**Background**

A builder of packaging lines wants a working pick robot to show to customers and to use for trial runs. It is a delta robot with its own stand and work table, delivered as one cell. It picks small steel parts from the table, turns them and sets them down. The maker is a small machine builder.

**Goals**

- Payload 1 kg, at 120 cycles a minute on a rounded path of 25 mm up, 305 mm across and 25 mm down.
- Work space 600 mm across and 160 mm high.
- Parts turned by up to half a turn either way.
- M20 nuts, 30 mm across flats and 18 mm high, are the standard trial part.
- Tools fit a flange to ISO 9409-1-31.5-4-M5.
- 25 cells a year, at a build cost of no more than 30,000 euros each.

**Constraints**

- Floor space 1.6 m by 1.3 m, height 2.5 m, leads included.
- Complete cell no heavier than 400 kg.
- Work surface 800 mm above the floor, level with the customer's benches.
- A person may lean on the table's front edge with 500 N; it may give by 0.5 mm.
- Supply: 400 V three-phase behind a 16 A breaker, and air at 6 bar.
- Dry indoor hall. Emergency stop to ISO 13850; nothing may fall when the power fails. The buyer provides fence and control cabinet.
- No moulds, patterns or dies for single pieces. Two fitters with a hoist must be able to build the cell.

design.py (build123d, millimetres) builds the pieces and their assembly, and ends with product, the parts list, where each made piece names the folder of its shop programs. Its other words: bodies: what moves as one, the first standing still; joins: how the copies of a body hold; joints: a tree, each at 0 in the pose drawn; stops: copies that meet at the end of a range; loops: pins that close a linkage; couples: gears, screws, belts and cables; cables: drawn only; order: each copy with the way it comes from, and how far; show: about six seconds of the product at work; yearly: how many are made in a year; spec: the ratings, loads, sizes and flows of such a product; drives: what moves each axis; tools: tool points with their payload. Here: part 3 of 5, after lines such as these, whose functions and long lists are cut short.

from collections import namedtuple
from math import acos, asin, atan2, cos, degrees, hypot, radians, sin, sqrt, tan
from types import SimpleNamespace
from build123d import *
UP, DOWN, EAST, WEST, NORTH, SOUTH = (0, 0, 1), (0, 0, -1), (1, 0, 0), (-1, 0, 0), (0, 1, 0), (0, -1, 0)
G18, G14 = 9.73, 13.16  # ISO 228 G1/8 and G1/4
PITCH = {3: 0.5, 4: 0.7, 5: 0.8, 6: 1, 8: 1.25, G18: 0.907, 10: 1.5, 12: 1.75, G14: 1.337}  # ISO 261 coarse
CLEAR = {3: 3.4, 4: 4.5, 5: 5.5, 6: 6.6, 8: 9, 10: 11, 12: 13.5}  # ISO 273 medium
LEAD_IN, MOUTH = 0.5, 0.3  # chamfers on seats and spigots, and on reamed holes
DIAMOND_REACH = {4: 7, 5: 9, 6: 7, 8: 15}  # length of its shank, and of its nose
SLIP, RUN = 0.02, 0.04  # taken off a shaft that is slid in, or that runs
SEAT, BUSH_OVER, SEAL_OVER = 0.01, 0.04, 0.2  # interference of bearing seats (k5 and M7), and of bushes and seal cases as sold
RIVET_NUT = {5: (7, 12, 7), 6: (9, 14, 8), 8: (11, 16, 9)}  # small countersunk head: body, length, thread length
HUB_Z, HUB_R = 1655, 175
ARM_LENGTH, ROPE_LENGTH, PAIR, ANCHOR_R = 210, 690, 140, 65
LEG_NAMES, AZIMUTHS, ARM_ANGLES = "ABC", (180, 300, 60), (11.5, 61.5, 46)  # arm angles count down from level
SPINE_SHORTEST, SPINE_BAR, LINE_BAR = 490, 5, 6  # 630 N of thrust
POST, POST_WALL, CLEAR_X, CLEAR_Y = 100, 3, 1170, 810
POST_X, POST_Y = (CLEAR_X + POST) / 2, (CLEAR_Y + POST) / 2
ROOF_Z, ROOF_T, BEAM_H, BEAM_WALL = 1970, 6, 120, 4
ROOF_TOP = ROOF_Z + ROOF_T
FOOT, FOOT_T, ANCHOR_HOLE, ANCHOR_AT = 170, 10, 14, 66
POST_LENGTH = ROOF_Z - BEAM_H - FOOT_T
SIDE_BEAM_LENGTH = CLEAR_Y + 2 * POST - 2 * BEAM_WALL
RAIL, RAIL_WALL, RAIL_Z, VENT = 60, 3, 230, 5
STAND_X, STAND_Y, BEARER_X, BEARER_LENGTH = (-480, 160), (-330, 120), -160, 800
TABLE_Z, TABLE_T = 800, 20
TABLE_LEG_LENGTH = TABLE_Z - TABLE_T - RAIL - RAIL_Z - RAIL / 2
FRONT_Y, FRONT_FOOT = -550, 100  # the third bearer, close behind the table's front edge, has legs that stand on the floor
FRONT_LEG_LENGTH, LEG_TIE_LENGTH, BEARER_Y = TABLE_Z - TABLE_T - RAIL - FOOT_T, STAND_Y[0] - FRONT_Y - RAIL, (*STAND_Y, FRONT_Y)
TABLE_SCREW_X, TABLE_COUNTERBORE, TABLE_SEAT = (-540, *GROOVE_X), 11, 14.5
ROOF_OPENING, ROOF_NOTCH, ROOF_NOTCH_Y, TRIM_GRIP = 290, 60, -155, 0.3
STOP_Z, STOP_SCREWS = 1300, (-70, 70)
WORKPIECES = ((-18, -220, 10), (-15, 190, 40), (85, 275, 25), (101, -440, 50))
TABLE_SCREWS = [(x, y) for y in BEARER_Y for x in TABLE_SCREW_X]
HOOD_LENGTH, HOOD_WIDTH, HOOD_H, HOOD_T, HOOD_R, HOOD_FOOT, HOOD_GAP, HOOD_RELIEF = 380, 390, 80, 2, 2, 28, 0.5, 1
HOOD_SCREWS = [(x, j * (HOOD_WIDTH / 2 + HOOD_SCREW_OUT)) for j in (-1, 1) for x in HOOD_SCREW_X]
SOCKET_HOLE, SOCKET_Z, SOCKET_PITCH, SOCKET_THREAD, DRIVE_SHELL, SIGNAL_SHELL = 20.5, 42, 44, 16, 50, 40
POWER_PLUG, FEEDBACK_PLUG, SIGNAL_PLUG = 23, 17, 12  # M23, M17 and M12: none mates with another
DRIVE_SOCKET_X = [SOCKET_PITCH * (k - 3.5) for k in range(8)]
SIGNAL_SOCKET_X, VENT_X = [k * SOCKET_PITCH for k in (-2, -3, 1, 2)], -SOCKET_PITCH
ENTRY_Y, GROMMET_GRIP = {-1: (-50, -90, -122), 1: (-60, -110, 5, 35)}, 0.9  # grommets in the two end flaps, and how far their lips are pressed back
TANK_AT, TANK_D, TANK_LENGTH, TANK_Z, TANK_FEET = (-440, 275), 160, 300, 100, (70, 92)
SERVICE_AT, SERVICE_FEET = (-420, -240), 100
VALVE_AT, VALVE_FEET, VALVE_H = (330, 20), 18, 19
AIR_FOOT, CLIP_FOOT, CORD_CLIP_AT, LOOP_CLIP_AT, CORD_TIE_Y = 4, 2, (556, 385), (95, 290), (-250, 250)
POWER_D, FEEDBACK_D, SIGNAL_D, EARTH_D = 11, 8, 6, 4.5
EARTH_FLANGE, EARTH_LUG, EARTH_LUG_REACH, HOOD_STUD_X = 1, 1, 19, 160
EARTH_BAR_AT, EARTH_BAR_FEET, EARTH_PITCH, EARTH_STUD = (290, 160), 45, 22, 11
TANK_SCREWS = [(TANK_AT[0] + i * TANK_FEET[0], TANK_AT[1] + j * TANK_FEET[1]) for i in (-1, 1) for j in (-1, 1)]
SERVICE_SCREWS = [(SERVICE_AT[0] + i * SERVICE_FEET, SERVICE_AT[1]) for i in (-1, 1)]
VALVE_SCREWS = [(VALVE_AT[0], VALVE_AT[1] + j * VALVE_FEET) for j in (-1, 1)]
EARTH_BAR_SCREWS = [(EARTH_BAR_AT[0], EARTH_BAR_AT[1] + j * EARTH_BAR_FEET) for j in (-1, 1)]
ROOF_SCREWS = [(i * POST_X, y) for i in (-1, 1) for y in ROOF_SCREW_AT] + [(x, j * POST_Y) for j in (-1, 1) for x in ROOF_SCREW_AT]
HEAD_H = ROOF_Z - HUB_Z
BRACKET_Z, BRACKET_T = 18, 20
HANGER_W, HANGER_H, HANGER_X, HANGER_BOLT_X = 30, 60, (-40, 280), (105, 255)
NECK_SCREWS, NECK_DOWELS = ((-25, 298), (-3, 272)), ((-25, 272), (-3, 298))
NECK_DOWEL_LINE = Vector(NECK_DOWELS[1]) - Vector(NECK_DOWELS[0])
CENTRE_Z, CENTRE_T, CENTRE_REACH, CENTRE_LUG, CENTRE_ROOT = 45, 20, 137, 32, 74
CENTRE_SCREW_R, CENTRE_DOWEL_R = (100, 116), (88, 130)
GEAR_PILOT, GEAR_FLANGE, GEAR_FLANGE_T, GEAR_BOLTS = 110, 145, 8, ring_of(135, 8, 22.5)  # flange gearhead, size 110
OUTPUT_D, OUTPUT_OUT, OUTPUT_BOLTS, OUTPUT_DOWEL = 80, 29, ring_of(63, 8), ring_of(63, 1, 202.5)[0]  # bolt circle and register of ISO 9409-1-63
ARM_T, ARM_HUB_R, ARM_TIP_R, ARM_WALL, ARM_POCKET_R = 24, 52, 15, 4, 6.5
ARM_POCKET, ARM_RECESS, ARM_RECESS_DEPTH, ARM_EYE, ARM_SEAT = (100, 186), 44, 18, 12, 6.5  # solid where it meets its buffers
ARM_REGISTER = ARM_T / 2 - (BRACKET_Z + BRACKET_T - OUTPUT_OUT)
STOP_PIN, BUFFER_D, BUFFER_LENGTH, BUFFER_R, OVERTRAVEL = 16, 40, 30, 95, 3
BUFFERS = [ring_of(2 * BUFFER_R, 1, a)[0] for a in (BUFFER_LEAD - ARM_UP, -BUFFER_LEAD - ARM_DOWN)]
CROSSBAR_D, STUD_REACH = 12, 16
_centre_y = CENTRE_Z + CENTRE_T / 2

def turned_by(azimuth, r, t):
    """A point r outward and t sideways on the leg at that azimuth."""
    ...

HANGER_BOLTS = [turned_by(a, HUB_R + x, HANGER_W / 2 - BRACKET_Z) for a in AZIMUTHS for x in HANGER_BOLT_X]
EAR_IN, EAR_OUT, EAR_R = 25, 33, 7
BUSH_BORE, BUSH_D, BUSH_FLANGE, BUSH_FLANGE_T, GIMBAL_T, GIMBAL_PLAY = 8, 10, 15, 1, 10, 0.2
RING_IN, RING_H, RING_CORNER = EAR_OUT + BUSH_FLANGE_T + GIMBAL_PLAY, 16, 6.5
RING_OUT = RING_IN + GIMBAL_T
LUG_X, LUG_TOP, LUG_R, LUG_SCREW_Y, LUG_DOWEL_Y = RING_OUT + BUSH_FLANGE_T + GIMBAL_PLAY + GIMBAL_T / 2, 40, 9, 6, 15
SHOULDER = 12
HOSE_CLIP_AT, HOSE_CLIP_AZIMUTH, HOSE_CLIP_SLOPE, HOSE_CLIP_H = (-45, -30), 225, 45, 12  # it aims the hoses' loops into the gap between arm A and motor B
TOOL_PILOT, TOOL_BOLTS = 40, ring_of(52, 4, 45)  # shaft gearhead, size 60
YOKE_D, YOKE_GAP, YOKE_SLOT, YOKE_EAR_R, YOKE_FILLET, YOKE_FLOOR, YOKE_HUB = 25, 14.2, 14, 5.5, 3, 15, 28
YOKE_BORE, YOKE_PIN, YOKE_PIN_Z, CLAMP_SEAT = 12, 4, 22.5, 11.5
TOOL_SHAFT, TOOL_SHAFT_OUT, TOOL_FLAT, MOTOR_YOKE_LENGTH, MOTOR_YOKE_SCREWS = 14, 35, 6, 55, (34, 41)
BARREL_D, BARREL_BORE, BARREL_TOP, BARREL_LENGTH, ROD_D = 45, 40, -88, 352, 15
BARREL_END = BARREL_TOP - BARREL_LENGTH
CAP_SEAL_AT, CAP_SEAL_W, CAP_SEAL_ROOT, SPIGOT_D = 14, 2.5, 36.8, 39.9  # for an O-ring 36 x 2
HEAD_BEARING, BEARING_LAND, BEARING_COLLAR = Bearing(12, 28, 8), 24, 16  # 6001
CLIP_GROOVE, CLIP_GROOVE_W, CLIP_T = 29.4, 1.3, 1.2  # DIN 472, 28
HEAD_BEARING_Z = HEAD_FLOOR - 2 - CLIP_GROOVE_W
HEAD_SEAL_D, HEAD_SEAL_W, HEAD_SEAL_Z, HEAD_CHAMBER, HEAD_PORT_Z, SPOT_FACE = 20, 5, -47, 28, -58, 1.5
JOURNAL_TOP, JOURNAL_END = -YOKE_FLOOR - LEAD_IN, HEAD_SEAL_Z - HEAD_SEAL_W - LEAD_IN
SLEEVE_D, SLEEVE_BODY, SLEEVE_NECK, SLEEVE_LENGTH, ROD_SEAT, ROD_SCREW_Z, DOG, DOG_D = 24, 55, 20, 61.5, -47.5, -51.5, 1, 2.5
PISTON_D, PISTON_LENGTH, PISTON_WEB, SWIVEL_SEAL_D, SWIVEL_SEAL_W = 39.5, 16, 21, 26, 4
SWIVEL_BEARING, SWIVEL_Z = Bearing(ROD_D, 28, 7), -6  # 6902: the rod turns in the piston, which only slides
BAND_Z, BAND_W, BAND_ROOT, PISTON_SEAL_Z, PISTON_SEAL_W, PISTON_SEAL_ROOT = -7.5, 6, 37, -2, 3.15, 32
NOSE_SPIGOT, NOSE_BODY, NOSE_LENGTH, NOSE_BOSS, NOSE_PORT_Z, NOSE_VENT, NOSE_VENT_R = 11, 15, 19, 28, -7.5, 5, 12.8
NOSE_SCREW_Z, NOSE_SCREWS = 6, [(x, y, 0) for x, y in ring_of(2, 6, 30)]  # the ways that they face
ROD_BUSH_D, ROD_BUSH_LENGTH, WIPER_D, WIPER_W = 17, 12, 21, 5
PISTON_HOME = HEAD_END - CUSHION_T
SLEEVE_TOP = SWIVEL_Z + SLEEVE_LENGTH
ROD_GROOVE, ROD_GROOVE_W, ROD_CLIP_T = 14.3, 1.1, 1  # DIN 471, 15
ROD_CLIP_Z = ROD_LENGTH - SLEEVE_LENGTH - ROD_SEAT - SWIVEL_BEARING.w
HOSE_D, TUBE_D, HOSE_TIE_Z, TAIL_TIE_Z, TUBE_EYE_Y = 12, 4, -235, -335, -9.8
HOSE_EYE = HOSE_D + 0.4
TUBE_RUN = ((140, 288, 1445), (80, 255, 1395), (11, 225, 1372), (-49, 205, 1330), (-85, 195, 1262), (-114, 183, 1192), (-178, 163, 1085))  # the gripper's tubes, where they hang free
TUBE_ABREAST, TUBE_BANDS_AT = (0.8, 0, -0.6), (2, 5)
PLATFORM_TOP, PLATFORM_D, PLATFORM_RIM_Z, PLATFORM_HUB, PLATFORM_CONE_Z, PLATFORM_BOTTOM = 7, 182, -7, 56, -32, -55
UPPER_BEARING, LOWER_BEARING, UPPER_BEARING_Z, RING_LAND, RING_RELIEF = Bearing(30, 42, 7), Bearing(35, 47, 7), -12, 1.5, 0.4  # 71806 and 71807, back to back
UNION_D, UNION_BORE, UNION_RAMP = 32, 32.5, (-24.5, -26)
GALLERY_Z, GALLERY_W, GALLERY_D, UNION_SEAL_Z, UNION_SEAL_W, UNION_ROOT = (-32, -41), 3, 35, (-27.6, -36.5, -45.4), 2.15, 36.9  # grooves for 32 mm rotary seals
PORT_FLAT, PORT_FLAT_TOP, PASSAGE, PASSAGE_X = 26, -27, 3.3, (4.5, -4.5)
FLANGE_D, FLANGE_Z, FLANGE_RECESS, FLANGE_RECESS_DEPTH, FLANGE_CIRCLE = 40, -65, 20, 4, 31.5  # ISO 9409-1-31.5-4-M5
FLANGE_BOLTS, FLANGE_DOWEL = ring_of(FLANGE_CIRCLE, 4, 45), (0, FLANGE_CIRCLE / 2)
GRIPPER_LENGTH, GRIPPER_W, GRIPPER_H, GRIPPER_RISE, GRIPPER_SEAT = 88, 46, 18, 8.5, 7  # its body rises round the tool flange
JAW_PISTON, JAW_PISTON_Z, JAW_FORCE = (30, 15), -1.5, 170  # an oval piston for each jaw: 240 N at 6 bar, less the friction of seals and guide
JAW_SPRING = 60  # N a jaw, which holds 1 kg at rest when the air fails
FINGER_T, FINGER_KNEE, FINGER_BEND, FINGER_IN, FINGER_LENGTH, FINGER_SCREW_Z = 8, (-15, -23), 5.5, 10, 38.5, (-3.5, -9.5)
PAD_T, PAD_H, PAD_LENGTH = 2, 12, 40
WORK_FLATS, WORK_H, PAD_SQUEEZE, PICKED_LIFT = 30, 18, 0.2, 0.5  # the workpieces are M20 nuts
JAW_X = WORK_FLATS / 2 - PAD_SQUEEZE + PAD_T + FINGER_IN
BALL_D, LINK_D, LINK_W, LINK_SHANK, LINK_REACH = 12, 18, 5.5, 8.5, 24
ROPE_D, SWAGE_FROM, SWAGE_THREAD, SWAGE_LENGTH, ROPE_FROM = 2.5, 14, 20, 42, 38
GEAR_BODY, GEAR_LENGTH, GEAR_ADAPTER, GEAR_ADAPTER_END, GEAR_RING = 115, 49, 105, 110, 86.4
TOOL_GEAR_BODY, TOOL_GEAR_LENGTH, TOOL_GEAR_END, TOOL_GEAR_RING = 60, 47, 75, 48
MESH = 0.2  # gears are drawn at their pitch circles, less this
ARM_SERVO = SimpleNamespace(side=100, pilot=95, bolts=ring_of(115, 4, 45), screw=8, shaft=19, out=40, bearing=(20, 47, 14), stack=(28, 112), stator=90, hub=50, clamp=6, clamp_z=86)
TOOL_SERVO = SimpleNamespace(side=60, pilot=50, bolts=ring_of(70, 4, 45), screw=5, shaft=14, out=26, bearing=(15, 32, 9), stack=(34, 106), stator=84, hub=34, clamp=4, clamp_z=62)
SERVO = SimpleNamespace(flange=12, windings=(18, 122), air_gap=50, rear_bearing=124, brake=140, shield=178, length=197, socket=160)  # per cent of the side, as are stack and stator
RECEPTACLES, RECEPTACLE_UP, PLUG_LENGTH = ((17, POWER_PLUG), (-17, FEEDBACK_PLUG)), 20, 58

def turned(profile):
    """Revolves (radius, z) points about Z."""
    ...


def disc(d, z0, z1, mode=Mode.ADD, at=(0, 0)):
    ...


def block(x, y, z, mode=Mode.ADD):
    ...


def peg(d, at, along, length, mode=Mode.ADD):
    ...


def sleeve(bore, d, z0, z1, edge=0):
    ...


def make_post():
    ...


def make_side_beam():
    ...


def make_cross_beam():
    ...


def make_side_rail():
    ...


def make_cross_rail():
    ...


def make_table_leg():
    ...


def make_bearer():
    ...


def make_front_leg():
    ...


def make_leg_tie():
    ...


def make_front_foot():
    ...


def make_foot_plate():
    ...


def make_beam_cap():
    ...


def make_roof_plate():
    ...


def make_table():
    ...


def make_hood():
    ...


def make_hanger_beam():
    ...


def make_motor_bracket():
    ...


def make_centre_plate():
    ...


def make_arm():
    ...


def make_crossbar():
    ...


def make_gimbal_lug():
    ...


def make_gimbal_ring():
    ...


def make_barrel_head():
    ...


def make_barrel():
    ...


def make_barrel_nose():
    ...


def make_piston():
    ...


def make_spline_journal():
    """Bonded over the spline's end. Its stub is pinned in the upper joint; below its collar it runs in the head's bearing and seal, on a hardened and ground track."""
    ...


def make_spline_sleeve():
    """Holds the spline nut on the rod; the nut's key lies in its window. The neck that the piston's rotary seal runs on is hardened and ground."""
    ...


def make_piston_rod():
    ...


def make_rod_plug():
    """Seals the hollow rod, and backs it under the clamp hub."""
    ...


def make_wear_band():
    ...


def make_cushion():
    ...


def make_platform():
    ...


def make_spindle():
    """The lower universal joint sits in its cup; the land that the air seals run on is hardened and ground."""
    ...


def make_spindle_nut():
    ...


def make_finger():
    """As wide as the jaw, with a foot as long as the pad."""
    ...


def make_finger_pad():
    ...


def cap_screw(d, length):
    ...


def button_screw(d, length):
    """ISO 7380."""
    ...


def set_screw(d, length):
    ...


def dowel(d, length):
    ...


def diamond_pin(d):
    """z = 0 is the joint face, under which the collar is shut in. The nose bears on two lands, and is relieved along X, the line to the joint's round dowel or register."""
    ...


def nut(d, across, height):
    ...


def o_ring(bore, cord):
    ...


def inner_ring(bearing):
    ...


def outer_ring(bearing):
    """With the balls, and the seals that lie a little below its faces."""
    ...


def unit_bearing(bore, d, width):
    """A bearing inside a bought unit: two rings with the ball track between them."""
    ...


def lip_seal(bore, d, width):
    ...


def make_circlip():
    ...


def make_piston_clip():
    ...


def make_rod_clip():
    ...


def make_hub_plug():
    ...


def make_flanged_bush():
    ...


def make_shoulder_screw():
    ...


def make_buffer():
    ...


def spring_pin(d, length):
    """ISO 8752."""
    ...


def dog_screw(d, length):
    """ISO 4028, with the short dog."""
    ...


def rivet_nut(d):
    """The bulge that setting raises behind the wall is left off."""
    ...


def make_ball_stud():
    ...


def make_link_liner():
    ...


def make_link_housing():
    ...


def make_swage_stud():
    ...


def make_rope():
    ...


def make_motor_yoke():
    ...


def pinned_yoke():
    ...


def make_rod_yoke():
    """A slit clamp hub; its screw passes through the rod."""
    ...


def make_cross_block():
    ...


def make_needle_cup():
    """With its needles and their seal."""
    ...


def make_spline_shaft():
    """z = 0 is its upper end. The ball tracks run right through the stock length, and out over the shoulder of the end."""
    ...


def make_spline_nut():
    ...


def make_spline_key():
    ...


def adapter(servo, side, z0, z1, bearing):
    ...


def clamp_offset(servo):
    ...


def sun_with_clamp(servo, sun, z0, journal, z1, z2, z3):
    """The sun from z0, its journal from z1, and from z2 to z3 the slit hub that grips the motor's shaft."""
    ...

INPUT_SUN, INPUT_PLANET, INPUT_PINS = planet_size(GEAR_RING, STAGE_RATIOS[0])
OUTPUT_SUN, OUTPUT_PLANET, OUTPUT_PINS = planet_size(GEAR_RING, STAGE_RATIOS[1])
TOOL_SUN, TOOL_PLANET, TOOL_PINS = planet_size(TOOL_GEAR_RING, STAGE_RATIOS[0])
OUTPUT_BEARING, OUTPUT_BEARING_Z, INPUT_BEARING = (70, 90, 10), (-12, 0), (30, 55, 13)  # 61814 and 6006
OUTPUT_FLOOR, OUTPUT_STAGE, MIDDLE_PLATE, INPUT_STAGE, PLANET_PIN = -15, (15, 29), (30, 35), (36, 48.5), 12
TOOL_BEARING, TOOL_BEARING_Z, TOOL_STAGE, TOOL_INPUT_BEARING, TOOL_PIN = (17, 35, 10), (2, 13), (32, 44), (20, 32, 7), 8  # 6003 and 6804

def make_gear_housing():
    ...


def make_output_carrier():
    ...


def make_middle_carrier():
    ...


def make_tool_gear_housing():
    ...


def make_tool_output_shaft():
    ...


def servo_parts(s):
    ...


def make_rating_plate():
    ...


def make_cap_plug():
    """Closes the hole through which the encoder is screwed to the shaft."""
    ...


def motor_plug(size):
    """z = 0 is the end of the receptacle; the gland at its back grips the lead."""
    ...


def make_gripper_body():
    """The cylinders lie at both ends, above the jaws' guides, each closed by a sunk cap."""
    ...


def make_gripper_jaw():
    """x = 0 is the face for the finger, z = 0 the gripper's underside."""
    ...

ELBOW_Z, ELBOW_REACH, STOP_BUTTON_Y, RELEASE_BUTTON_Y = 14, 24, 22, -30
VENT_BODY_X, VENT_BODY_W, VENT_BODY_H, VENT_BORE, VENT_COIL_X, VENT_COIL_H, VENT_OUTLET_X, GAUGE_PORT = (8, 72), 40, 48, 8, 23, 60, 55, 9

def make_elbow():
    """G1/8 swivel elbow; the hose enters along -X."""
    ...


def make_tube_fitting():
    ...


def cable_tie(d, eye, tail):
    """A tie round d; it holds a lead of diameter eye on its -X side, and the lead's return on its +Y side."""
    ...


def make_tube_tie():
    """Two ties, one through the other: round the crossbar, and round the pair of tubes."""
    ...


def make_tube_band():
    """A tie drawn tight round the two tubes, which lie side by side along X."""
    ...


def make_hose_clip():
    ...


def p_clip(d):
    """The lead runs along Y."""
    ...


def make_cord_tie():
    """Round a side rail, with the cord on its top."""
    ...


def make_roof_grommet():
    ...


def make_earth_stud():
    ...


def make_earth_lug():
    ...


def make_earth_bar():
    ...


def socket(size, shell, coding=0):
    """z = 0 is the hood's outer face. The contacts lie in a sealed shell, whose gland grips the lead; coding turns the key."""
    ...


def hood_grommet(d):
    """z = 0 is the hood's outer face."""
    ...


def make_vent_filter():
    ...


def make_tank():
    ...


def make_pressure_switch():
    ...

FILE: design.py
def make_vent_valve():
    """Screws into the tank along -X. Coil and silencer are on its dump stage; the soft-start stage follows, then the gauge port above and the hose along -Y."""
    x, side, top = VENT_OUTLET_X, VENT_BODY_W / 2, VENT_BODY_H / 2
    with BuildPart() as part:
        peg(G14, (0, 0, 0), WEST, 9)
        peg(19, (0, 0, 0), EAST, VENT_BODY_X[0])
        block(VENT_BODY_X, (-side, side), (-top, top))
        block((VENT_COIL_X - 12, VENT_COIL_X + 12), (-11, 11), (top, VENT_COIL_H))
        disc(16, -top - 30, -top, at=(VENT_COIL_X, 0))
        disc(26, -top - 10, -top, at=(x, 0))
        peg(HOSE_D + 5, (x, 0, 0), SOUTH, side + 18)
        peg(VENT_BORE, (-9, 0, 0), EAST, x + 14, Mode.SUBTRACT)
        peg(VENT_BORE, (x, 0, 0), SOUTH, side + 18, Mode.SUBTRACT)
        peg(HOSE_D, (x, -side - 2, 0), SOUTH, 16, Mode.SUBTRACT)
        disc(G18, top - GAUGE_PORT, top, Mode.SUBTRACT, (x, 0))
        disc(VENT_BORE / 2, 0, top, Mode.SUBTRACT, (x, 0))
    return part.part


def make_service_unit():
    """Lockable soft-start valve, filter and relieving regulator with its gauge, on one bracket."""
    with BuildPart() as part:
        block((-SERVICE_FEET - 12, SERVICE_FEET + 12), (-25, 25), (0, AIR_FOOT))
        block((-66, 66), (22, 25), (3, 140))
        for x, knob in ((-44, 30), (0, 0), (44, 36)):
            block((x - 21, x + 21), (-20, 22), (100, 140))
            if knob:
                disc(knob, 140, 175, at=(x, 0))
        disc(36, 25, 100)
        peg(40, (44, -20, 120), SOUTH, 20)
        peg(16, (-90, 0, 120), EAST, 175)
        peg(12, (0, 0, 140), UP, 16)
        for s in (-1, 1):
            disc(CLEAR[6], 0, AIR_FOOT, Mode.SUBTRACT, (s * SERVICE_FEET, 0))
    return part.part


def make_gripper_valve():
    with BuildPart() as part:
        block((-14, 14), (-32, 32), (0, VALVE_H))
        block((-11, 11), (32, 68), (0, 28))
        for y in (-6, 6):
            peg(9, (-14, y, VALVE_H / 2), WEST, 16)
        peg(11, (14, 0, VALVE_H / 2), EAST, 16)
        for s in (-1, 1):
            disc(CLEAR[4], 0, VALVE_H, Mode.SUBTRACT, (0, s * VALVE_FEET))
    return part.part


def make_stop_box():
    with BuildPart() as part:
        with BuildSketch():
            RectangleRounded(40, 2 * STOP_SCREWS[1] + 20, 6)
            with Locations(*[(0, y) for y in STOP_SCREWS]):
                Circle(CLEAR[5] / 2, mode=Mode.SUBTRACT)
        extrude(amount=4)
        with BuildSketch():
            RectangleRounded(68, 112, 8)
        extrude(amount=52)
        for y in (STOP_BUTTON_Y, RELEASE_BUTTON_Y):
            disc(22, 20, 52, Mode.SUBTRACT, (0, y))
        peg(15, (34, 0, 26), EAST, 16)
    return part.part


def make_stop_button():
    with BuildPart() as part:
        turned([(0, 20), (11, 20), (11, 52), (14, 52), (14, 68), (20, 68), (20, 76), (15, 81), (0, 83)])
    return part.part


def make_release_button():
    with BuildPart() as part:
        turned([(0, 20), (11, 20), (11, 52), (14, 52), (14, 62), (11.5, 62), (11.5, 60), (0, 60)])
    return part.part


# ================================================================ the pose
def rope_meeting():
    """Where the three rope lengths meet, under the arm tips: the platform's centre."""
    a, b, c = (Vector(*turned_by(z, HUB_R - ANCHOR_R + ARM_LENGTH * cos(radians(t)), 0), HUB_Z - ARM_LENGTH * sin(radians(t))) for z, t in zip(AZIMUTHS, ARM_ANGLES))
    u, v = b - a, c - a
    normal = u.cross(v)
    centre = a + (normal.cross(u) * v.dot(v) + v.cross(normal) * u.dot(u)) / (2 * normal.dot(normal))
    return centre - normal.normalized() * sqrt(ROPE_LENGTH**2 - (centre - a).length ** 2)


def at(place, *point):
    return list((place * Pos(*point)).position)


def way(place, *direction):
    return list(Vector(at(place, *direction)) - place.position)


def facing(point, direction, x=None):
    return Plane(tuple(point), x_dir=x, z_dir=tuple(direction)).location


HEAD = Pos(0, 0, HUB_Z)
DRIVES = [HEAD * Rot(0, 0, a) * Pos(HUB_R, 0, 0) * Rot(90, 0, 0) for a in AZIMUTHS]
ARMS = [d * Rot(0, 0, -t) for d, t in zip(DRIVES, ARM_ANGLES)]
GEARS = [d * Pos(0, 0, BRACKET_Z + BRACKET_T) for d in DRIVES]
OUTPUTS = [a * Pos(0, 0, BRACKET_Z + BRACKET_T) for a in ARMS]
MOTORS = [g * Pos(0, 0, GEAR_ADAPTER_END) for g in GEARS]
TOOL_GEAR = HEAD * Pos(0, 0, CENTRE_Z + CENTRE_T)
TOOL_MOTOR = TOOL_GEAR * Pos(0, 0, TOOL_GEAR_END)
PLATFORM = Pos(rope_meeting())
_spine = HEAD.position - PLATFORM.position
SPINE_LENGTH, EXTENSION = _spine.length, _spine.length - SPINE_SHORTEST
GIMBAL_X, GIMBAL_Y = degrees(atan2(-_spine.Y, _spine.Z)), degrees(asin(_spine.X / SPINE_LENGTH))
RING = HEAD * Rot(GIMBAL_X, 0, 0)
SPINE = RING * Rot(0, GIMBAL_Y, 0)
PISTON = SPINE * Pos(0, 0, PISTON_HOME - EXTENSION)
SLEEVE = PISTON * Pos(0, 0, SLEEVE_TOP)
NOSE = SPINE * Pos(0, 0, BARREL_END)
SHAFT_YOKE = SPINE * Rot(0, 0, 90) * Rot(180, 0, 0)
ROD_YOKE = SPINE * Pos(0, 0, -SPINE_LENGTH) * Rot(0, 0, 90)
ROD = ROD_YOKE * Pos(0, 0, YOKE_FLOOR)
SPINDLE_YOKE = PLATFORM * Rot(180, 0, 0)
SPINDLE_BEARINGS = [PLATFORM * Pos(0, 0, z) for z in (UPPER_BEARING_Z - UPPER_BEARING.w, PLATFORM_BOTTOM)]
GRIPPER = PLATFORM * Pos(0, 0, FLANGE_Z)
PICKED = Pos(PLATFORM.position.X, PLATFORM.position.Y, TABLE_Z + PICKED_LIFT)
JAWS = [GRIPPER * Rot(0, 0, a) * Pos(JAW_X, 0, -GRIPPER_H) for a in (0, 180)]
HEAD_ELBOW = SPINE * facing((0, BARREL_D / 2 - SPOT_FACE, HEAD_PORT_Z), NORTH, DOWN)
NOSE_ELBOW = NOSE * facing((-BARREL_D / 2, 0, NOSE_PORT_Z), WEST, UP)
TUBE_TIE = ARMS[2] * Pos(ARM_LENGTH, 0, -ARM_T / 2 - 10)
_runs = {k: (Vector(TUBE_RUN[k + 1]) - Vector(TUBE_RUN[k - 1])).normalized() for k in TUBE_BANDS_AT}
TUBE_BANDS = [facing(TUBE_RUN[k], run, run.cross(Vector(TUBE_ABREAST)).cross(run)) for k, run in _runs.items()]
HOSE_CLIP = TOOL_GEAR * Pos(*HOSE_CLIP_AT, 0) * Rot(0, 0, HOSE_CLIP_AZIMUTH)
STOP_BOX = facing((POST_X, -POST_Y - POST / 2, STOP_Z), SOUTH, EAST)
SOCKETS = [facing((x, j * (HOOD_WIDTH / 2 + HOOD_T), ROOF_TOP + SOCKET_Z), (0, j, 0)) for j, row in ((1, DRIVE_SOCKET_X), (-1, (*SIGNAL_SOCKET_X, VENT_X))) for x in row]
ENTRIES = [facing((i * (HOOD_LENGTH / 2 + HOOD_T), y, ROOF_TOP + SOCKET_Z), (i, 0, 0)) for i, row in ENTRY_Y.items() for y in row]
VENT_VALVE = Pos(TANK_AT[0] + TANK_LENGTH / 2 + 20, TANK_AT[1], ROOF_TOP + TANK_Z)
PRESSURE_SWITCH = VENT_VALVE * Pos(VENT_OUTLET_X, 0, VENT_BODY_H / 2)
PLUGS = [m * facing((x, s.side / 2 + RECEPTACLE_UP, s.side / 100 * SERVO.socket - 28), DOWN) for m, s in (*((m, ARM_SERVO) for m in MOTORS), (TOOL_MOTOR, TOOL_SERVO)) for x, _ in RECEPTACLES]
CORD_CLIP, LOOP_CLIP = Pos(*CORD_CLIP_AT, ROOF_TOP), facing((*LOOP_CLIP_AT, ROOF_Z), DOWN, WEST)
CORD_TIES = [Pos(POST_X, y, RAIL_Z) for y in CORD_TIE_Y]
EARTH_BAR, EARTH_Y = Pos(*EARTH_BAR_AT, ROOF_TOP), EARTH_BAR_AT[1] - EARTH_PITCH
EARTH_STUDS = [Pos(HOOD_STUD_X, EARTH_BAR_AT[1], ROOF_TOP + HOOD_H), facing((POST_X + POST / 2, EARTH_Y, ROOF_Z - BEAM_H / 2), EAST, UP)]  # on hood and frame
EARTH_LUGS = [*(stud * Pos(0, 0, EARTH_FLANGE) for stud in EARTH_STUDS), EARTH_BAR * Pos(0, 0, AIR_FOOT) * Rot(0, 0, 180), EARTH_BAR * Pos(0, -EARTH_PITCH, AIR_FOOT)]
EARTH_NUTS = [*(lug * Pos(0, 0, EARTH_LUG) for lug in EARTH_LUGS), EARTH_BAR * Pos(0, EARTH_PITCH, AIR_FOOT)]  # the last takes the supply's earth
CORNERS = [(i, j) for j in (-1, 1) for i in (-1, 1)]


def rope_of(leg, side):
    upper, lower = Vector(at(ARMS[leg], ARM_LENGTH, 0, side * PAIR / 2)), Vector(at(PLATFORM, *turned_by(AZIMUTHS[leg], ANCHOR_R, -side * PAIR / 2), 0))
    inward, run = Vector(way(ARMS[leg], 0, 0, -side)), (lower - upper).normalized()
    square = (inward - run * inward.dot(run)).normalized()
    return SimpleNamespace(leg=leg, name=f"rope {LEG_NAMES[leg]}{1 + (side > 0)}", upper=upper, lower=lower, inward=inward, run=run, line=facing(upper, run),
                           studs=[facing(upper, inward), facing(lower, inward)], links=[facing(upper, square, run), facing(lower, square, -run)], ends=[facing(upper, run), facing(lower, -run)])


ROPES = [rope_of(leg, side) for leg in range(3) for side in (-1, 1)]

if __name__ == "__main__":
    post, side_beam, cross_beam, side_rail, cross_rail, table_leg, bearer = make_post(), make_side_beam(), make_cross_beam(), make_side_rail(), make_cross_rail(), make_table_leg(), make_bearer()
    front_leg, front_foot, leg_tie = make_front_leg(), make_front_foot(), make_leg_tie()
    foot_plate, beam_cap, hanger_beam, motor_bracket, arm, crossbar = make_foot_plate(), make_beam_cap(), make_hanger_beam(), make_motor_bracket(), make_arm(), make_crossbar()
    gimbal_lug, cross_block, finger, finger_pad, buffer, bush, shoulder_screw = make_gimbal_lug(), make_cross_block(), make_finger(), make_finger_pad(), make_buffer(), make_flanged_bush(), make_shoulder_screw()
    big, small, rating_plate, cap_plug, power_plug, encoder_plug = servo_parts(ARM_SERVO), servo_parts(TOOL_SERVO), make_rating_plate(), make_cap_plug(), motor_plug(POWER_PLUG), motor_plug(FEEDBACK_PLUG)
    gear_housing, output_carrier, middle_carrier = make_gear_housing(), make_output_carrier(), make_middle_carrier()
    gear_adapter = adapter(ARM_SERVO, GEAR_ADAPTER, GEAR_LENGTH, GEAR_ADAPTER_END, INPUT_BEARING)
    input_sun = sun_with_clamp(ARM_SERVO, INPUT_SUN, INPUT_STAGE[0], INPUT_BEARING[0], GEAR_LENGTH, 72, 100)
    output_planet, input_planet = sleeve(PLANET_PIN, OUTPUT_PLANET - MESH, *OUTPUT_STAGE), sleeve(PLANET_PIN, INPUT_PLANET - MESH, *INPUT_STAGE)
    output_bearing, input_bearing, preload_nut, output_seal, adapter_seal = unit_bearing(*OUTPUT_BEARING), unit_bearing(*INPUT_BEARING), sleeve(70, 78, 10.1, 14), lip_seal(OUTPUT_D, 100, 7), o_ring(94.4, 2)
    tool_planet, tool_bearing = sleeve(TOOL_PIN, TOOL_PLANET - MESH, *TOOL_STAGE), unit_bearing(*TOOL_BEARING)

    ball_stud, link_liner, link_housing, swage_stud, rope, lock_nut = make_ball_stud(), make_link_liner(), make_link_housing(), make_swage_stud(), make_rope(), nut(5, 8, 2.5)
    needle_cup, cushion, hub_plug, jaw, elbow, tube_fitting = make_needle_cup(), make_cushion(), make_hub_plug(), make_gripper_jaw(), make_elbow(), make_tube_fitting()
    union_seal, port_seal, nose_screw, rod_screw, workpiece = sleeve(UNION_D - 0.6, UNION_ROOT, -0.8, 0.8), o_ring(4, 1), button_screw(4, 8), dog_screw(4, 5), nut(20, WORK_FLATS, WORK_H)
    power_socket, encoder_socket, socket_nut = socket(POWER_PLUG, DRIVE_SHELL), socket(FEEDBACK_PLUG, DRIVE_SHELL), nut(20, 24, 4)
    lead_grommet, tube_grommet = hood_grommet(SIGNAL_D), hood_grommet(TUBE_D)
    screw = {size: cap_screw(*size) for size in ((3, 16), (4, 8), (4, 12), (4, 25), (5, 10), (5, 16), (5, 30), (6, 8), (6, 10), (6, 20), (6, 25), (8, 25), (8, 35), (10, 45), (12, 30))}
    pin = {size: dowel(*size) for size in ((4, 16), (5, 10), (5, 20), (8, 32), (16, 50))}
    diamond = {d: diamond_pin(d) for d in DIAMOND_REACH}
    grub = {size: set_screw(*size) for size in ((5, 6), (5, 8))}
    rivet = {d: rivet_nut(d) for d in RIVET_NUT}
    crossbar_pin, earth_stud, earth_lug, earth_nut, cord_tie = spring_pin(3, 30), make_earth_stud(), make_earth_lug(), nut(6, 10, 5.2), make_cord_tie()
    hanger_washer, tube_band = sleeve(13, 24, 0, 2.5), make_tube_band()
    across, flipped = Rot(0, 0, 90), Rot(180, 0, 0)
    assembly = Compound(children=[
        *[Pos(i * POST_X, j * POST_Y, FOOT_T + POST_LENGTH / 2) * Rot(0, 0, 90 + 90 * j) * Rot(0, -90, 0) * post for i, j in CORNERS],  # Post
        *[Pos(i * POST_X, j * POST_Y, 0) * foot_plate for i, j in CORNERS],  # Foot plate
        *[Pos(i * POST_X, 0, ROOF_Z - BEAM_H / 2) * across * side_beam for i in (-1, 1)],  # Side beam
        *[Pos(0, j * POST_Y, ROOF_Z - BEAM_H / 2) * cross_beam for j in (-1, 1)],  # Cross beam
        *[facing((i * POST_X, j * SIDE_BEAM_LENGTH / 2, ROOF_Z - BEAM_H / 2), (0, j, 0), EAST) * beam_cap for i, j in CORNERS],  # Beam cap
        *[Pos(i * POST_X, 0, RAIL_Z) * across * side_rail for i in (-1, 1)],  # Side rail
        *[Pos(0, y, RAIL_Z) * cross_rail for y in STAND_Y],  # Cross rail
        *[Pos(x, y, RAIL_Z + (RAIL + TABLE_LEG_LENGTH) / 2) * Rot(0, -90, 0) * table_leg for y in STAND_Y for x in STAND_X],  # Table leg
        *[Pos(BEARER_X, y, TABLE_Z - TABLE_T - RAIL / 2) * bearer for y in BEARER_Y],  # Bearer
        *[Pos(x, FRONT_Y, FOOT_T + FRONT_LEG_LENGTH / 2) * Rot(0, -90, 0) * front_leg for x in STAND_X],  # Front leg
        *[Pos(x, FRONT_Y, 0) * front_foot for x in STAND_X],  # Front foot
        *[Pos(x, (FRONT_Y + STAND_Y[0]) / 2, RAIL_Z) * across * leg_tie for x in STAND_X],  # Leg tie
        *[Pos(x, y, TABLE_Z - TABLE_T) * rivet[6] for x, y in TABLE_SCREWS],  # Table rivet nut
        *[Pos(x, y, ROOF_Z) * rivet[8] for x, y in ROOF_SCREWS],  # Roof rivet nut
        *[STOP_BOX * Pos(0, y, 0) * rivet[5] for y in STOP_SCREWS],  # Post rivet nut
        Pos(0, 0, TABLE_Z) * make_table(),  # Table-1
        *[Pos(x, y, TABLE_Z - TABLE_SEAT) * screw[6, 20] for x, y in TABLE_SCREWS],  # Table screw
        *[Pos(x, y, TABLE_Z) * Rot(0, 0, a) * workpiece for x, y, a in WORKPIECES],  # Workpiece
        PICKED * Rot(0, 0, 30) * workpiece,  # Workpiece-5
        Pos(0, 0, ROOF_Z) * make_roof_plate(),  # Roof plate-1
        *[Pos(x, y, ROOF_TOP) * screw[8, 25] for x, y in ROOF_SCREWS],  # Roof screw
        *[Pos(x, y, ROOF_TOP) * hanger_washer for x, y in HANGER_BOLTS],  # Hanger washer
        *[Pos(x, y, ROOF_TOP + 2.5) * screw[12, 30] for x, y in HANGER_BOLTS],  # Hanger bolt
        *[d * Pos(0, HEAD_H, BRACKET_Z) * hanger_beam for d in DRIVES],  # Hanger beam
        *[d * Pos(0, 0, BRACKET_Z) * motor_bracket for d in DRIVES],  # Motor bracket
        *[d * Pos(x, y, BRACKET_Z - HANGER_W) * flipped * screw[10, 45] for d in DRIVES for x, y in NECK_SCREWS],  # Neck screw
        *[d * Pos(*NECK_DOWELS[0], BRACKET_Z - 16) * pin[8, 32] for d in DRIVES],  # Neck dowel
        *[d * facing((*NECK_DOWELS[1], BRACKET_Z), DOWN, NECK_DOWEL_LINE) * diamond[8] for d in DRIVES],  # Neck diamond pin
        HEAD * Pos(0, 0, CENTRE_Z) * make_centre_plate(),  # Centre plate-1
        *[d * Pos(r - HUB_R, _centre_y, BRACKET_Z + BRACKET_T) * screw[8, 35] for d in DRIVES for r in CENTRE_SCREW_R],  # Centre screw
        *[d * Pos(CENTRE_DOWEL_R[0] - HUB_R, _centre_y, BRACKET_Z - 9.5) * pin[5, 20] for d in DRIVES],  # Centre dowel
        *[d * facing((CENTRE_DOWEL_R[1] - HUB_R, _centre_y, BRACKET_Z), DOWN, EAST) * diamond[5] for d in DRIVES],  # Centre diamond pin
        *[d * Pos(x, y, BRACKET_Z - BUFFER_LENGTH) * pin[STOP_PIN, BUFFER_LENGTH + BRACKET_T] for d in DRIVES for x, y in BUFFERS],  # Arm stop pin
        *[d * Pos(x, y, BRACKET_Z) * flipped * buffer for d in DRIVES for x, y in BUFFERS],  # Arm buffer
        *[g * gear_housing for g in GEARS],  # Gear housing
        *[g * gear_adapter for g in GEARS],  # Gear adapter
        *[g * Pos(0, 0, GEAR_LENGTH - 0.8) * adapter_seal for g in GEARS],  # Adapter seal
        *[g * Pos(0, 0, -BRACKET_T) * output_seal for g in GEARS],  # Output seal
        *[g * Pos(0, 0, z) * output_bearing for g in GEARS for z in OUTPUT_BEARING_Z],  # Output bearing
        *[g * Pos(0, 0, GEAR_LENGTH) * input_bearing for g in GEARS],  # Input bearing
        *[o * output_carrier for o in OUTPUTS],  # Output carrier
        *[o * preload_nut for o in OUTPUTS],  # Preload nut
        *[o * Pos(x, y, 0) * output_planet for o in OUTPUTS for x, y in OUTPUT_PINS],  # Output planet
        *[g * middle_carrier for g in GEARS],  # Middle carrier
        *[g * Pos(x, y, 0) * input_planet for g in GEARS for x, y in INPUT_PINS],  # Input planet
        *[g * input_sun for g in GEARS],  # Input sun
        *[g * facing((ARM_SERVO.clamp, -clamp_offset(ARM_SERVO), ARM_SERVO.clamp_z), EAST) * screw[6, 20] for g in GEARS],  # Hub screw
        *[g * Pos(x, y, GEAR_FLANGE_T) * screw[5, 16] for g in GEARS for x, y in GEAR_BOLTS],  # Gearhead screw
        *[m * big.frame for m in MOTORS],  # Motor frame
        *[m * big.stator for m in MOTORS],  # Motor stator
        *[m * big.rotor for m in MOTORS],  # Motor rotor
        *[m * Pos(0, 0, z) * big.bearing for m in MOTORS for z in (2, SERVO.rear_bearing)],  # Motor bearing
        *[m * big.brake for m in MOTORS],  # Motor brake
        *[m * big.brake_disc for m in MOTORS],  # Brake disc
        *[m * big.code_disc for m in MOTORS],  # Encoder disc
        *[m * big.board for m in MOTORS],  # Encoder board
        *[m * big.cap for m in MOTORS],  # Motor cap
        *[m * Pos(0, 0, SERVO.length) * cap_plug for m in MOTORS],  # Cap plug
        *[m * facing((2 - ARM_SERVO.side / 2, 0, 85), WEST, UP) * rating_plate for m in MOTORS],  # Rating plate
        *[m * Pos(x, y, SERVO.flange) * screw[8, 25] for m in MOTORS for x, y in ARM_SERVO.bolts],  # Motor screw
        *[p * power_plug for p in PLUGS[::2]],  # Motor plug
        *[p * encoder_plug for p in PLUGS[1::2]],  # Encoder plug
        *[a * arm for a in ARMS],  # Arm
        *[a * Pos(x, y, ARM_SEAT - ARM_T / 2) * flipped * screw[6, 25] for a in ARMS for x, y in OUTPUT_BOLTS],  # Arm screw
        *[a * facing((*OUTPUT_DOWEL, ARM_T / 2 - ARM_REGISTER), UP, (*OUTPUT_DOWEL, 0)) * diamond[6] for a in ARMS],  # Arm dowel
        *[a * Pos(0, 0, -ARM_T / 2) * hub_plug for a in ARMS],  # Hub plug
        *[a * Pos(ARM_LENGTH, 0, 0) * crossbar for a in ARMS],  # Crossbar
        *[a * facing((ARM_LENGTH, -ARM_TIP_R, 0), NORTH) * crossbar_pin for a in ARMS],  # Crossbar pin
        *[a * facing((ARM_LENGTH + (CROSSBAR_D - RUN) / 2 + 8, 0, 0), EAST) * grub[5, 8] for a in ARMS],  # Crossbar screw
        *[p * ball_stud for r in ROPES for p in r.studs],  # Ball stud
        *[p * link_liner for r in ROPES for p in r.links],  # Link liner
        *[p * link_housing for r in ROPES for p in r.links],  # Link housing
        *[p * Pos(0, 0, LINK_REACH) * lock_nut for r in ROPES for p in r.ends],  # Rope locknut
        *[p * Pos(0, 0, SWAGE_FROM) * swage_stud for r in ROPES for p in r.ends],  # Swage stud
        *[r.line * rope for r in ROPES],  # Rope
        TOOL_GEAR * make_tool_gear_housing(),  # Tool gear housing-1
        TOOL_GEAR * adapter(TOOL_SERVO, TOOL_SERVO.side, TOOL_GEAR_LENGTH, TOOL_GEAR_END, TOOL_INPUT_BEARING),  # Tool gear adapter-1
        *[TOOL_GEAR * Pos(0, 0, z) * tool_bearing for z in TOOL_BEARING_Z],  # Tool gear bearing
        TOOL_GEAR * Pos(0, 0, TOOL_GEAR_LENGTH) * unit_bearing(*TOOL_INPUT_BEARING),  # Tool input bearing-1
        TOOL_GEAR * make_tool_output_shaft(),  # Tool output shaft-1
        *[TOOL_GEAR * Pos(x, y, 0) * tool_planet for x, y in TOOL_PINS],  # Tool planet
        TOOL_GEAR * sun_with_clamp(TOOL_SERVO, TOOL_SUN, TOOL_STAGE[0], TOOL_INPUT_BEARING[0], TOOL_GEAR_LENGTH - 1, 55, 70),  # Tool sun-1
        TOOL_GEAR * facing((TOOL_SERVO.clamp, -clamp_offset(TOOL_SERVO), TOOL_SERVO.clamp_z), EAST) * screw[4, 12],  # Tool hub screw-1
        *[HEAD * Pos(x, y, CENTRE_Z) * flipped * screw[5, 30] for x, y in TOOL_BOLTS],  # Tool gear screw
        TOOL_MOTOR * small.frame,  # Tool motor frame-1
        TOOL_MOTOR * small.stator,  # Tool motor stator-1
        TOOL_MOTOR * small.rotor,  # Tool motor rotor-1
        *[TOOL_MOTOR * Pos(0, 0, z * TOOL_SERVO.side / 100) * small.bearing for z in (2, SERVO.rear_bearing)],  # Tool motor bearing
        TOOL_MOTOR * small.brake,  # Tool motor brake-1
        TOOL_MOTOR * small.brake_disc,  # Tool brake disc-1
        TOOL_MOTOR * small.code_disc,  # Tool encoder disc-1
        TOOL_MOTOR * small.board,  # Tool encoder board-1
        TOOL_MOTOR * small.cap,  # Tool motor cap-1
        *[TOOL_MOTOR * Pos(x, y, SERVO.flange * TOOL_SERVO.side / 100) * screw[5, 16] for x, y in TOOL_SERVO.bolts],  # Tool motor screw
        *[HEAD * facing((s * LUG_X, 0, 0), (-s, 0, 0), (0, -s, 0)) * gimbal_lug for s in (1, -1)],  # Gimbal lug
        *[HEAD * Pos(i * LUG_X, j * LUG_SCREW_Y, CENTRE_Z + CENTRE_T) * screw[5, 30] for i in (1, -1) for j in (1, -1)],  # Lug screw
        *[HEAD * Pos(s * LUG_X, s * LUG_DOWEL_Y, CENTRE_Z - 7.5) * pin[4, 16] for s in (1, -1)],  # Lug dowel
        *[HEAD * facing((s * LUG_X, -s * LUG_DOWEL_Y, CENTRE_Z), UP, NORTH) * diamond[4] for s in (1, -1)],  # Lug diamond pin
        RING * make_gimbal_ring(),  # Gimbal ring-1
        *[HEAD * facing((s * (LUG_X - GIMBAL_T / 2), 0, 0), (s, 0, 0)) * bush for s in (1, -1)],  # Gimbal bush
        *[RING * facing((0, s * RING_IN, 0), (0, s, 0)) * bush for s in (1, -1)],  # Gimbal bush
        *[RING * facing((s * (RING_OUT + SHOULDER), 0, 0), (s, 0, 0)) * shoulder_screw for s in (1, -1)],  # Gimbal pin
        *[RING * facing((0, s * (EAR_OUT + SHOULDER), 0), (0, s, 0)) * shoulder_screw for s in (1, -1)],  # Gimbal pin
        HEAD * make_motor_yoke(),  # Motor yoke-1
        *[HEAD * facing((0, -TOOL_FLAT - 6, z), SOUTH) * grub[5, 6] for z in MOTOR_YOKE_SCREWS],  # Yoke screw
        SHAFT_YOKE * pinned_yoke(),  # Shaft yoke-1
        ROD_YOKE * make_rod_yoke(),  # Rod yoke-1
        SPINDLE_YOKE * pinned_yoke(),  # Spindle yoke-1
        *[centre * Rot(GIMBAL_X + 90, 0, 0) * cross_block for centre in (HEAD, PLATFORM)],  # Cross block
        *[y * facing((0, 0, 0), (s, 0, 0)) * needle_cup for y in (HEAD, SHAFT_YOKE, ROD_YOKE, SPINDLE_YOKE) for s in (1, -1)],  # Needle cup
        SPINE * make_barrel_head(),  # Barrel head-1
        SPINE * Pos(0, 0, HEAD_BEARING_Z - HEAD_BEARING.w) * inner_ring(HEAD_BEARING),  # Head bearing inner-1
        SPINE * Pos(0, 0, HEAD_BEARING_Z - HEAD_BEARING.w) * outer_ring(HEAD_BEARING),  # Head bearing outer-1
        SPINE * Pos(0, 0, HEAD_BEARING_Z) * make_circlip(),  # Circlip-1
        SPINE * Pos(0, 0, HEAD_SEAL_Z) * flipped * lip_seal(HEAD_BEARING.bore, HEAD_SEAL_D, HEAD_SEAL_W),  # Rotary seal-1
        SPINE * make_spline_journal(),  # Spline journal-1
        SPINE * Pos(0, 0, JOURNAL_TOP) * make_spline_shaft(),  # Spline shaft-1
        SPINE * facing((-12, 0, -YOKE_PIN_Z), EAST, UP) * spring_pin(YOKE_PIN, 24),  # Spline pin-1
        NOSE * make_barrel(),  # Barrel-1
        SPINE * Pos(0, 0, BARREL_TOP - CAP_SEAL_AT - CAP_SEAL_W / 2) * o_ring(36, 2),  # Cap seal-1
        NOSE * make_barrel_nose(),  # Barrel nose-1
        *[NOSE * facing((x * BARREL_D / 2, y * BARREL_D / 2, NOSE_SCREW_Z), (x, y, 0)) * nose_screw for x, y, _ in NOSE_SCREWS],  # Nose screw
        *[SPINE * Pos(0, 0, z) * cushion for z in (BARREL_END + NOSE_SPIGOT, PISTON_HOME)],  # Cushion
        NOSE * Pos(0, 0, WIPER_W - NOSE_LENGTH) * sleeve(ROD_D + RUN, ROD_BUSH_D + BUSH_OVER, 0, ROD_BUSH_LENGTH, MOUTH),  # Rod bush-1
        NOSE * Pos(0, 0, WIPER_W - NOSE_LENGTH) * flipped * lip_seal(ROD_D, WIPER_D, WIPER_W),  # Rod wiper-1
        *[e * elbow for e in (HEAD_ELBOW, NOSE_ELBOW)],  # Hose elbow
        HOSE_CLIP * make_hose_clip(),  # Hose clip-1
        HOSE_CLIP * Pos(0, 0, 3) * screw[5, 10],  # Hose clip screw-1
        SPINE * Pos(0, 0, HOSE_TIE_Z) * cable_tie(BARREL_D, HOSE_EYE, 6),  # Hose tie-1
        SPINE * Pos(0, 0, TAIL_TIE_Z) * cable_tie(BARREL_D, 0, 85),  # Barrel tie-1
        TUBE_TIE * make_tube_tie(),  # Tube tie-1
        *[p * tube_band for p in TUBE_BANDS],  # Tube band
        PISTON * make_piston(),  # Piston-1
        PISTON * Pos(0, 0, BAND_Z) * make_wear_band(),  # Wear band-1
        PISTON * Pos(0, 0, PISTON_SEAL_Z) * sleeve(PISTON_SEAL_ROOT, BARREL_BORE + 1.2, 0.3 - PISTON_SEAL_W, -0.3),  # Piston seal-1
        PISTON * Pos(0, 0, -SWIVEL_SEAL_W) * lip_seal(SLEEVE_NECK, SWIVEL_SEAL_D, SWIVEL_SEAL_W),  # Swivel seal-1
        PISTON * Pos(0, 0, SWIVEL_Z - SWIVEL_BEARING.w) * inner_ring(SWIVEL_BEARING),  # Swivel bearing inner-1
        PISTON * Pos(0, 0, SWIVEL_Z - SWIVEL_BEARING.w) * outer_ring(SWIVEL_BEARING),  # Swivel bearing outer-1
        PISTON * Pos(0, 0, SWIVEL_Z - SWIVEL_BEARING.w - CLIP_T) * make_piston_clip(),  # Piston clip-1
        SLEEVE * make_spline_sleeve(),  # Spline sleeve-1
        SLEEVE * make_spline_nut(),  # Spline nut-1
        SLEEVE * make_spline_key(),  # Spline key-1
        *[SLEEVE * facing((s * (ROD_D / 2 - DOG + 5), 0, ROD_SCREW_Z), (s, 0, 0)) * rod_screw for s in (1, -1)],  # Rod screw
        ROD * make_piston_rod(),  # Piston rod-1
        ROD * Pos(0, 0, ROD_CLIP_Z - ROD_CLIP_T) * make_rod_clip(),  # Rod clip-1
        ROD * make_rod_plug(),  # Rod plug-1
        ROD_YOKE * facing((0, CLAMP_SEAT, YOKE_PIN_Z), NORTH) * screw[4, 25],  # Clamp screw-1
        PLATFORM * make_platform(),  # Platform-1
        SPINDLE_BEARINGS[0] * inner_ring(UPPER_BEARING),  # Spindle bearing inner-1
        SPINDLE_BEARINGS[0] * outer_ring(UPPER_BEARING),  # Spindle bearing outer-1
        SPINDLE_BEARINGS[1] * inner_ring(LOWER_BEARING),  # Flange bearing inner-1
        SPINDLE_BEARINGS[1] * outer_ring(LOWER_BEARING),  # Flange bearing outer-1
        PLATFORM * make_spindle(),  # Spindle-1
        PLATFORM * Pos(0, 0, UPPER_BEARING_Z) * make_spindle_nut(),  # Spindle nut-1
        *[PLATFORM * Pos(0, 0, z) * union_seal for z in UNION_SEAL_Z],  # Union seal
        PLATFORM * facing((0, -14, -YOKE_PIN_Z), NORTH, EAST) * spring_pin(YOKE_PIN, 28),  # Spindle pin-1
        *[PLATFORM * facing((PORT_FLAT, 0, z), EAST) * tube_fitting for z in GALLERY_Z],  # Tube fitting
        GRIPPER * make_gripper_body(),  # Gripper body-1
        *[GRIPPER * Pos(x, 0, FLANGE_RECESS_DEPTH - 0.4) * port_seal for x in PASSAGE_X],  # Port seal
        GRIPPER * Pos(*FLANGE_DOWEL, -4.5) * pin[5, 10],  # Gripper dowel-1
        *[GRIPPER * Pos(x, y, GRIPPER_SEAT - GRIPPER_H) * flipped * screw[5, 16] for x, y in FLANGE_BOLTS],  # Gripper screw
        *[j * jaw for j in JAWS],  # Gripper jaw
        *[j * Rot(90, 0, 0) * finger for j in JAWS],  # Finger
        *[j * facing((-FINGER_IN, 0, PAD_H / 2 - FINGER_LENGTH), WEST, UP) * finger_pad for j in JAWS],  # Finger pad
        *[j * facing((FINGER_T, 0, z), EAST) * screw[3, 16] for j in JAWS for z in FINGER_SCREW_Z],  # Finger screw
        Pos(0, 0, ROOF_TOP) * make_hood(),  # Connector hood-1
        *[Pos(x, y, ROOF_TOP + HOOD_T) * screw[6, 8] for x, y in HOOD_SCREWS],  # Hood screw
        *[s * power_socket for s in SOCKETS[0:8:2]],  # Socket
        *[s * encoder_socket for s in SOCKETS[1:8:2]],  # Encoder socket
        SOCKETS[8] * socket(SIGNAL_PLUG, SIGNAL_SHELL, 0),  # Switch socket-1
        SOCKETS[9] * socket(SIGNAL_PLUG, SIGNAL_SHELL, 45),  # Vent socket-1
        SOCKETS[10] * socket(SIGNAL_PLUG, SIGNAL_SHELL, 90),  # Valve socket-1
        SOCKETS[11] * socket(SIGNAL_PLUG, SIGNAL_SHELL, 135),  # Stop socket-1
        SOCKETS[-1] * make_vent_filter(),  # Vent filter-1
        *[s * Pos(0, 0, -HOOD_T - 4) * socket_nut for s in SOCKETS],  # Socket nut
        ENTRIES[0] * hood_grommet(HOSE_D),  # Hose grommet-1
        *[p * lead_grommet for p in ENTRIES[1:5]],  # Lead grommet
        *[p * tube_grommet for p in ENTRIES[5:]],  # Tube grommet
        Pos(*TANK_AT, ROOF_TOP) * make_tank(),  # Air tank-1
        PRESSURE_SWITCH * make_pressure_switch(),  # Pressure switch-1
        VENT_VALVE * make_vent_valve(),  # Vent valve-1
        Pos(*SERVICE_AT, ROOF_TOP) * make_service_unit(),  # Air service unit-1
        *[Pos(x, y, ROOF_TOP + AIR_FOOT) * screw[6, 10] for x, y in TANK_SCREWS + SERVICE_SCREWS],  # Air set screw
        Pos(*VALVE_AT, ROOF_TOP) * make_gripper_valve(),  # Gripper valve-1
        *[Pos(x, y, ROOF_TOP + VALVE_H) * screw[4, 25] for x, y in VALVE_SCREWS],  # Valve screw
        EARTH_BAR * make_earth_bar(),  # Earth bar-1
        *[Pos(x, y, ROOF_TOP + AIR_FOOT) * screw[6, 10] for x, y in EARTH_BAR_SCREWS],  # Earth bar screw
        *[p * earth_stud for p in EARTH_STUDS],  # Earth stud
        *[p * earth_lug for p in EARTH_LUGS],  # Earth lug
        *[p * earth_nut for p in EARTH_NUTS],  # Earth nut
        Pos(0, ROOF_NOTCH_Y, ROOF_Z) * make_roof_grommet(),  # Roof grommet-1
        CORD_CLIP * p_clip(SIGNAL_D),  # Cord clip-1
        LOOP_CLIP * p_clip(POWER_D),  # Loop clip-1
        *[p * Pos(0, 0, CLIP_FOOT) * screw[4, 8] for p in (CORD_CLIP, LOOP_CLIP)],  # Lead clip screw
        *[p * cord_tie for p in CORD_TIES],  # Cord tie
        STOP_BOX * make_stop_box(),  # Stop box-1

        STOP_BOX * Pos(0, STOP_BUTTON_Y, 0) * make_stop_button(),  # Stop button-1
        STOP_BOX * Pos(0, RELEASE_BUTTON_Y, 0) * make_release_button(),  # Release button-1
        *[STOP_BOX * Pos(0, y, 4) * screw[5, 16] for y in STOP_SCREWS],  # Stop box screw
    ])

# ================================================================ the product
GREEN, YELLOW, BRIGHT, BLACK = "#93ab9c paint", "#d6a93e paint", "aluminium", "#17171a paint"
STEEL, ALLOY, STAINLESS, HARD_STAINLESS = "mild steel S235", "aluminium 6061-T6", "stainless steel 303", "stainless steel 420"
ARM_GEARHEAD = "planetary gearhead, size 110, flange output, 20:1, 260 Nm"
ARM_MOTOR = "AC servo motor 400 V 1.5 kW 4.8 Nm 3000 rpm, 14 Nm peak, 24 V brake 9 Nm, multi-turn encoder and PTC thermal protector"
TOOL_GEARHEAD = "planetary gearhead, size 60, 5:1, 16 Nm"
TOOL_SERVO_NAME = "AC servo motor 400 V 200 W 0.64 Nm 3000 rpm, 24 V brake, multi-turn encoder and PTC thermal protector"
BALL_LINK = "captive wide-angle ball link, 12 mm ball, hardened M6 stud, M5 socket"
BALL_SPLINE = "ball spline, size 10, one long keyed nut, shaft end ground down to 8 mm and cross-drilled by its maker, 16 Nm dynamic, 23 Nm static"
UNIVERSAL_JOINT = "needle-bearing universal joint DIN 808, size 25, hardened, sealed and greased for life, 45 degrees, 20 Nm, hubs machined by its maker"
PARALLEL_GRIPPER = f"pneumatic parallel gripper actuator, two oval pistons {JAW_PISTON[0]} x {JAW_PISTON[1]}, {JAW_FORCE} N a jaw at {LINE_BAR} bar, closing springs of {JAW_SPRING} N a jaw"
STOP_STATION = "emergency stop station, two NC contacts and a release button with one NC contact, 24 V"
VENT_VALVE_NAME = "3/2 soft-start and dump solenoid valve G1/4, normally closed, exhausts when unpowered, no manual override, throttled silencer, G1/8 gauge port at its outlet, 24 V 3 W"


def made(name, material, finish, **more):
    return {name: {"folder": name.lower().replace(" ", "_"), "material": material, "finish": finish, **more}}


def bought(name, what, material=None, finish=None, grams=None, threads=(), **more):
    said = {"material": material, "finish": finish, "grams": grams, "threads": list(threads)}
    return {name: {"bought": what, **{k: v for k, v in said.items() if v}, **more}}


def thread(d, start, end, male=False, pitch=None):
    return {"male": male, "d": d, "pitch": pitch or PITCH[d], "from": list(start), "to": list(end)}


def some(name, count, group=0):
    """The copies of a piece in one group, where each group has that many."""
    return [f"{name}-{group * count + k + 1}" for k in range(count)]


def one(group, *names):
    return [f"{name}-{group + 1}" for name in names]


def adapter_threads(servo, end):
    return [thread(servo.screw, (x, y, end), (x, y, end - 2.5 * servo.screw)) for x, y in servo.bolts]


def hub_thread(servo):
    return [thread(servo.clamp, (-0.75, -clamp_offset(servo), servo.clamp_z), (-servo.hub / 3, -clamp_offset(servo), servo.clamp_z))]


def receptacle_threads(s):
    z = s.side / 100 * SERVO.socket - 28
    return [thread(size, (x, s.side / 2 + RECEPTACLE_UP, z), (x, s.side / 2 + RECEPTACLE_UP, z + 12), True, 1) for x, size in RECEPTACLES]


def panel_thread():
    return [thread(20, (0, 0, 0), (0, 0, -SOCKET_THREAD), True, 1.5)]


PIECES = {}
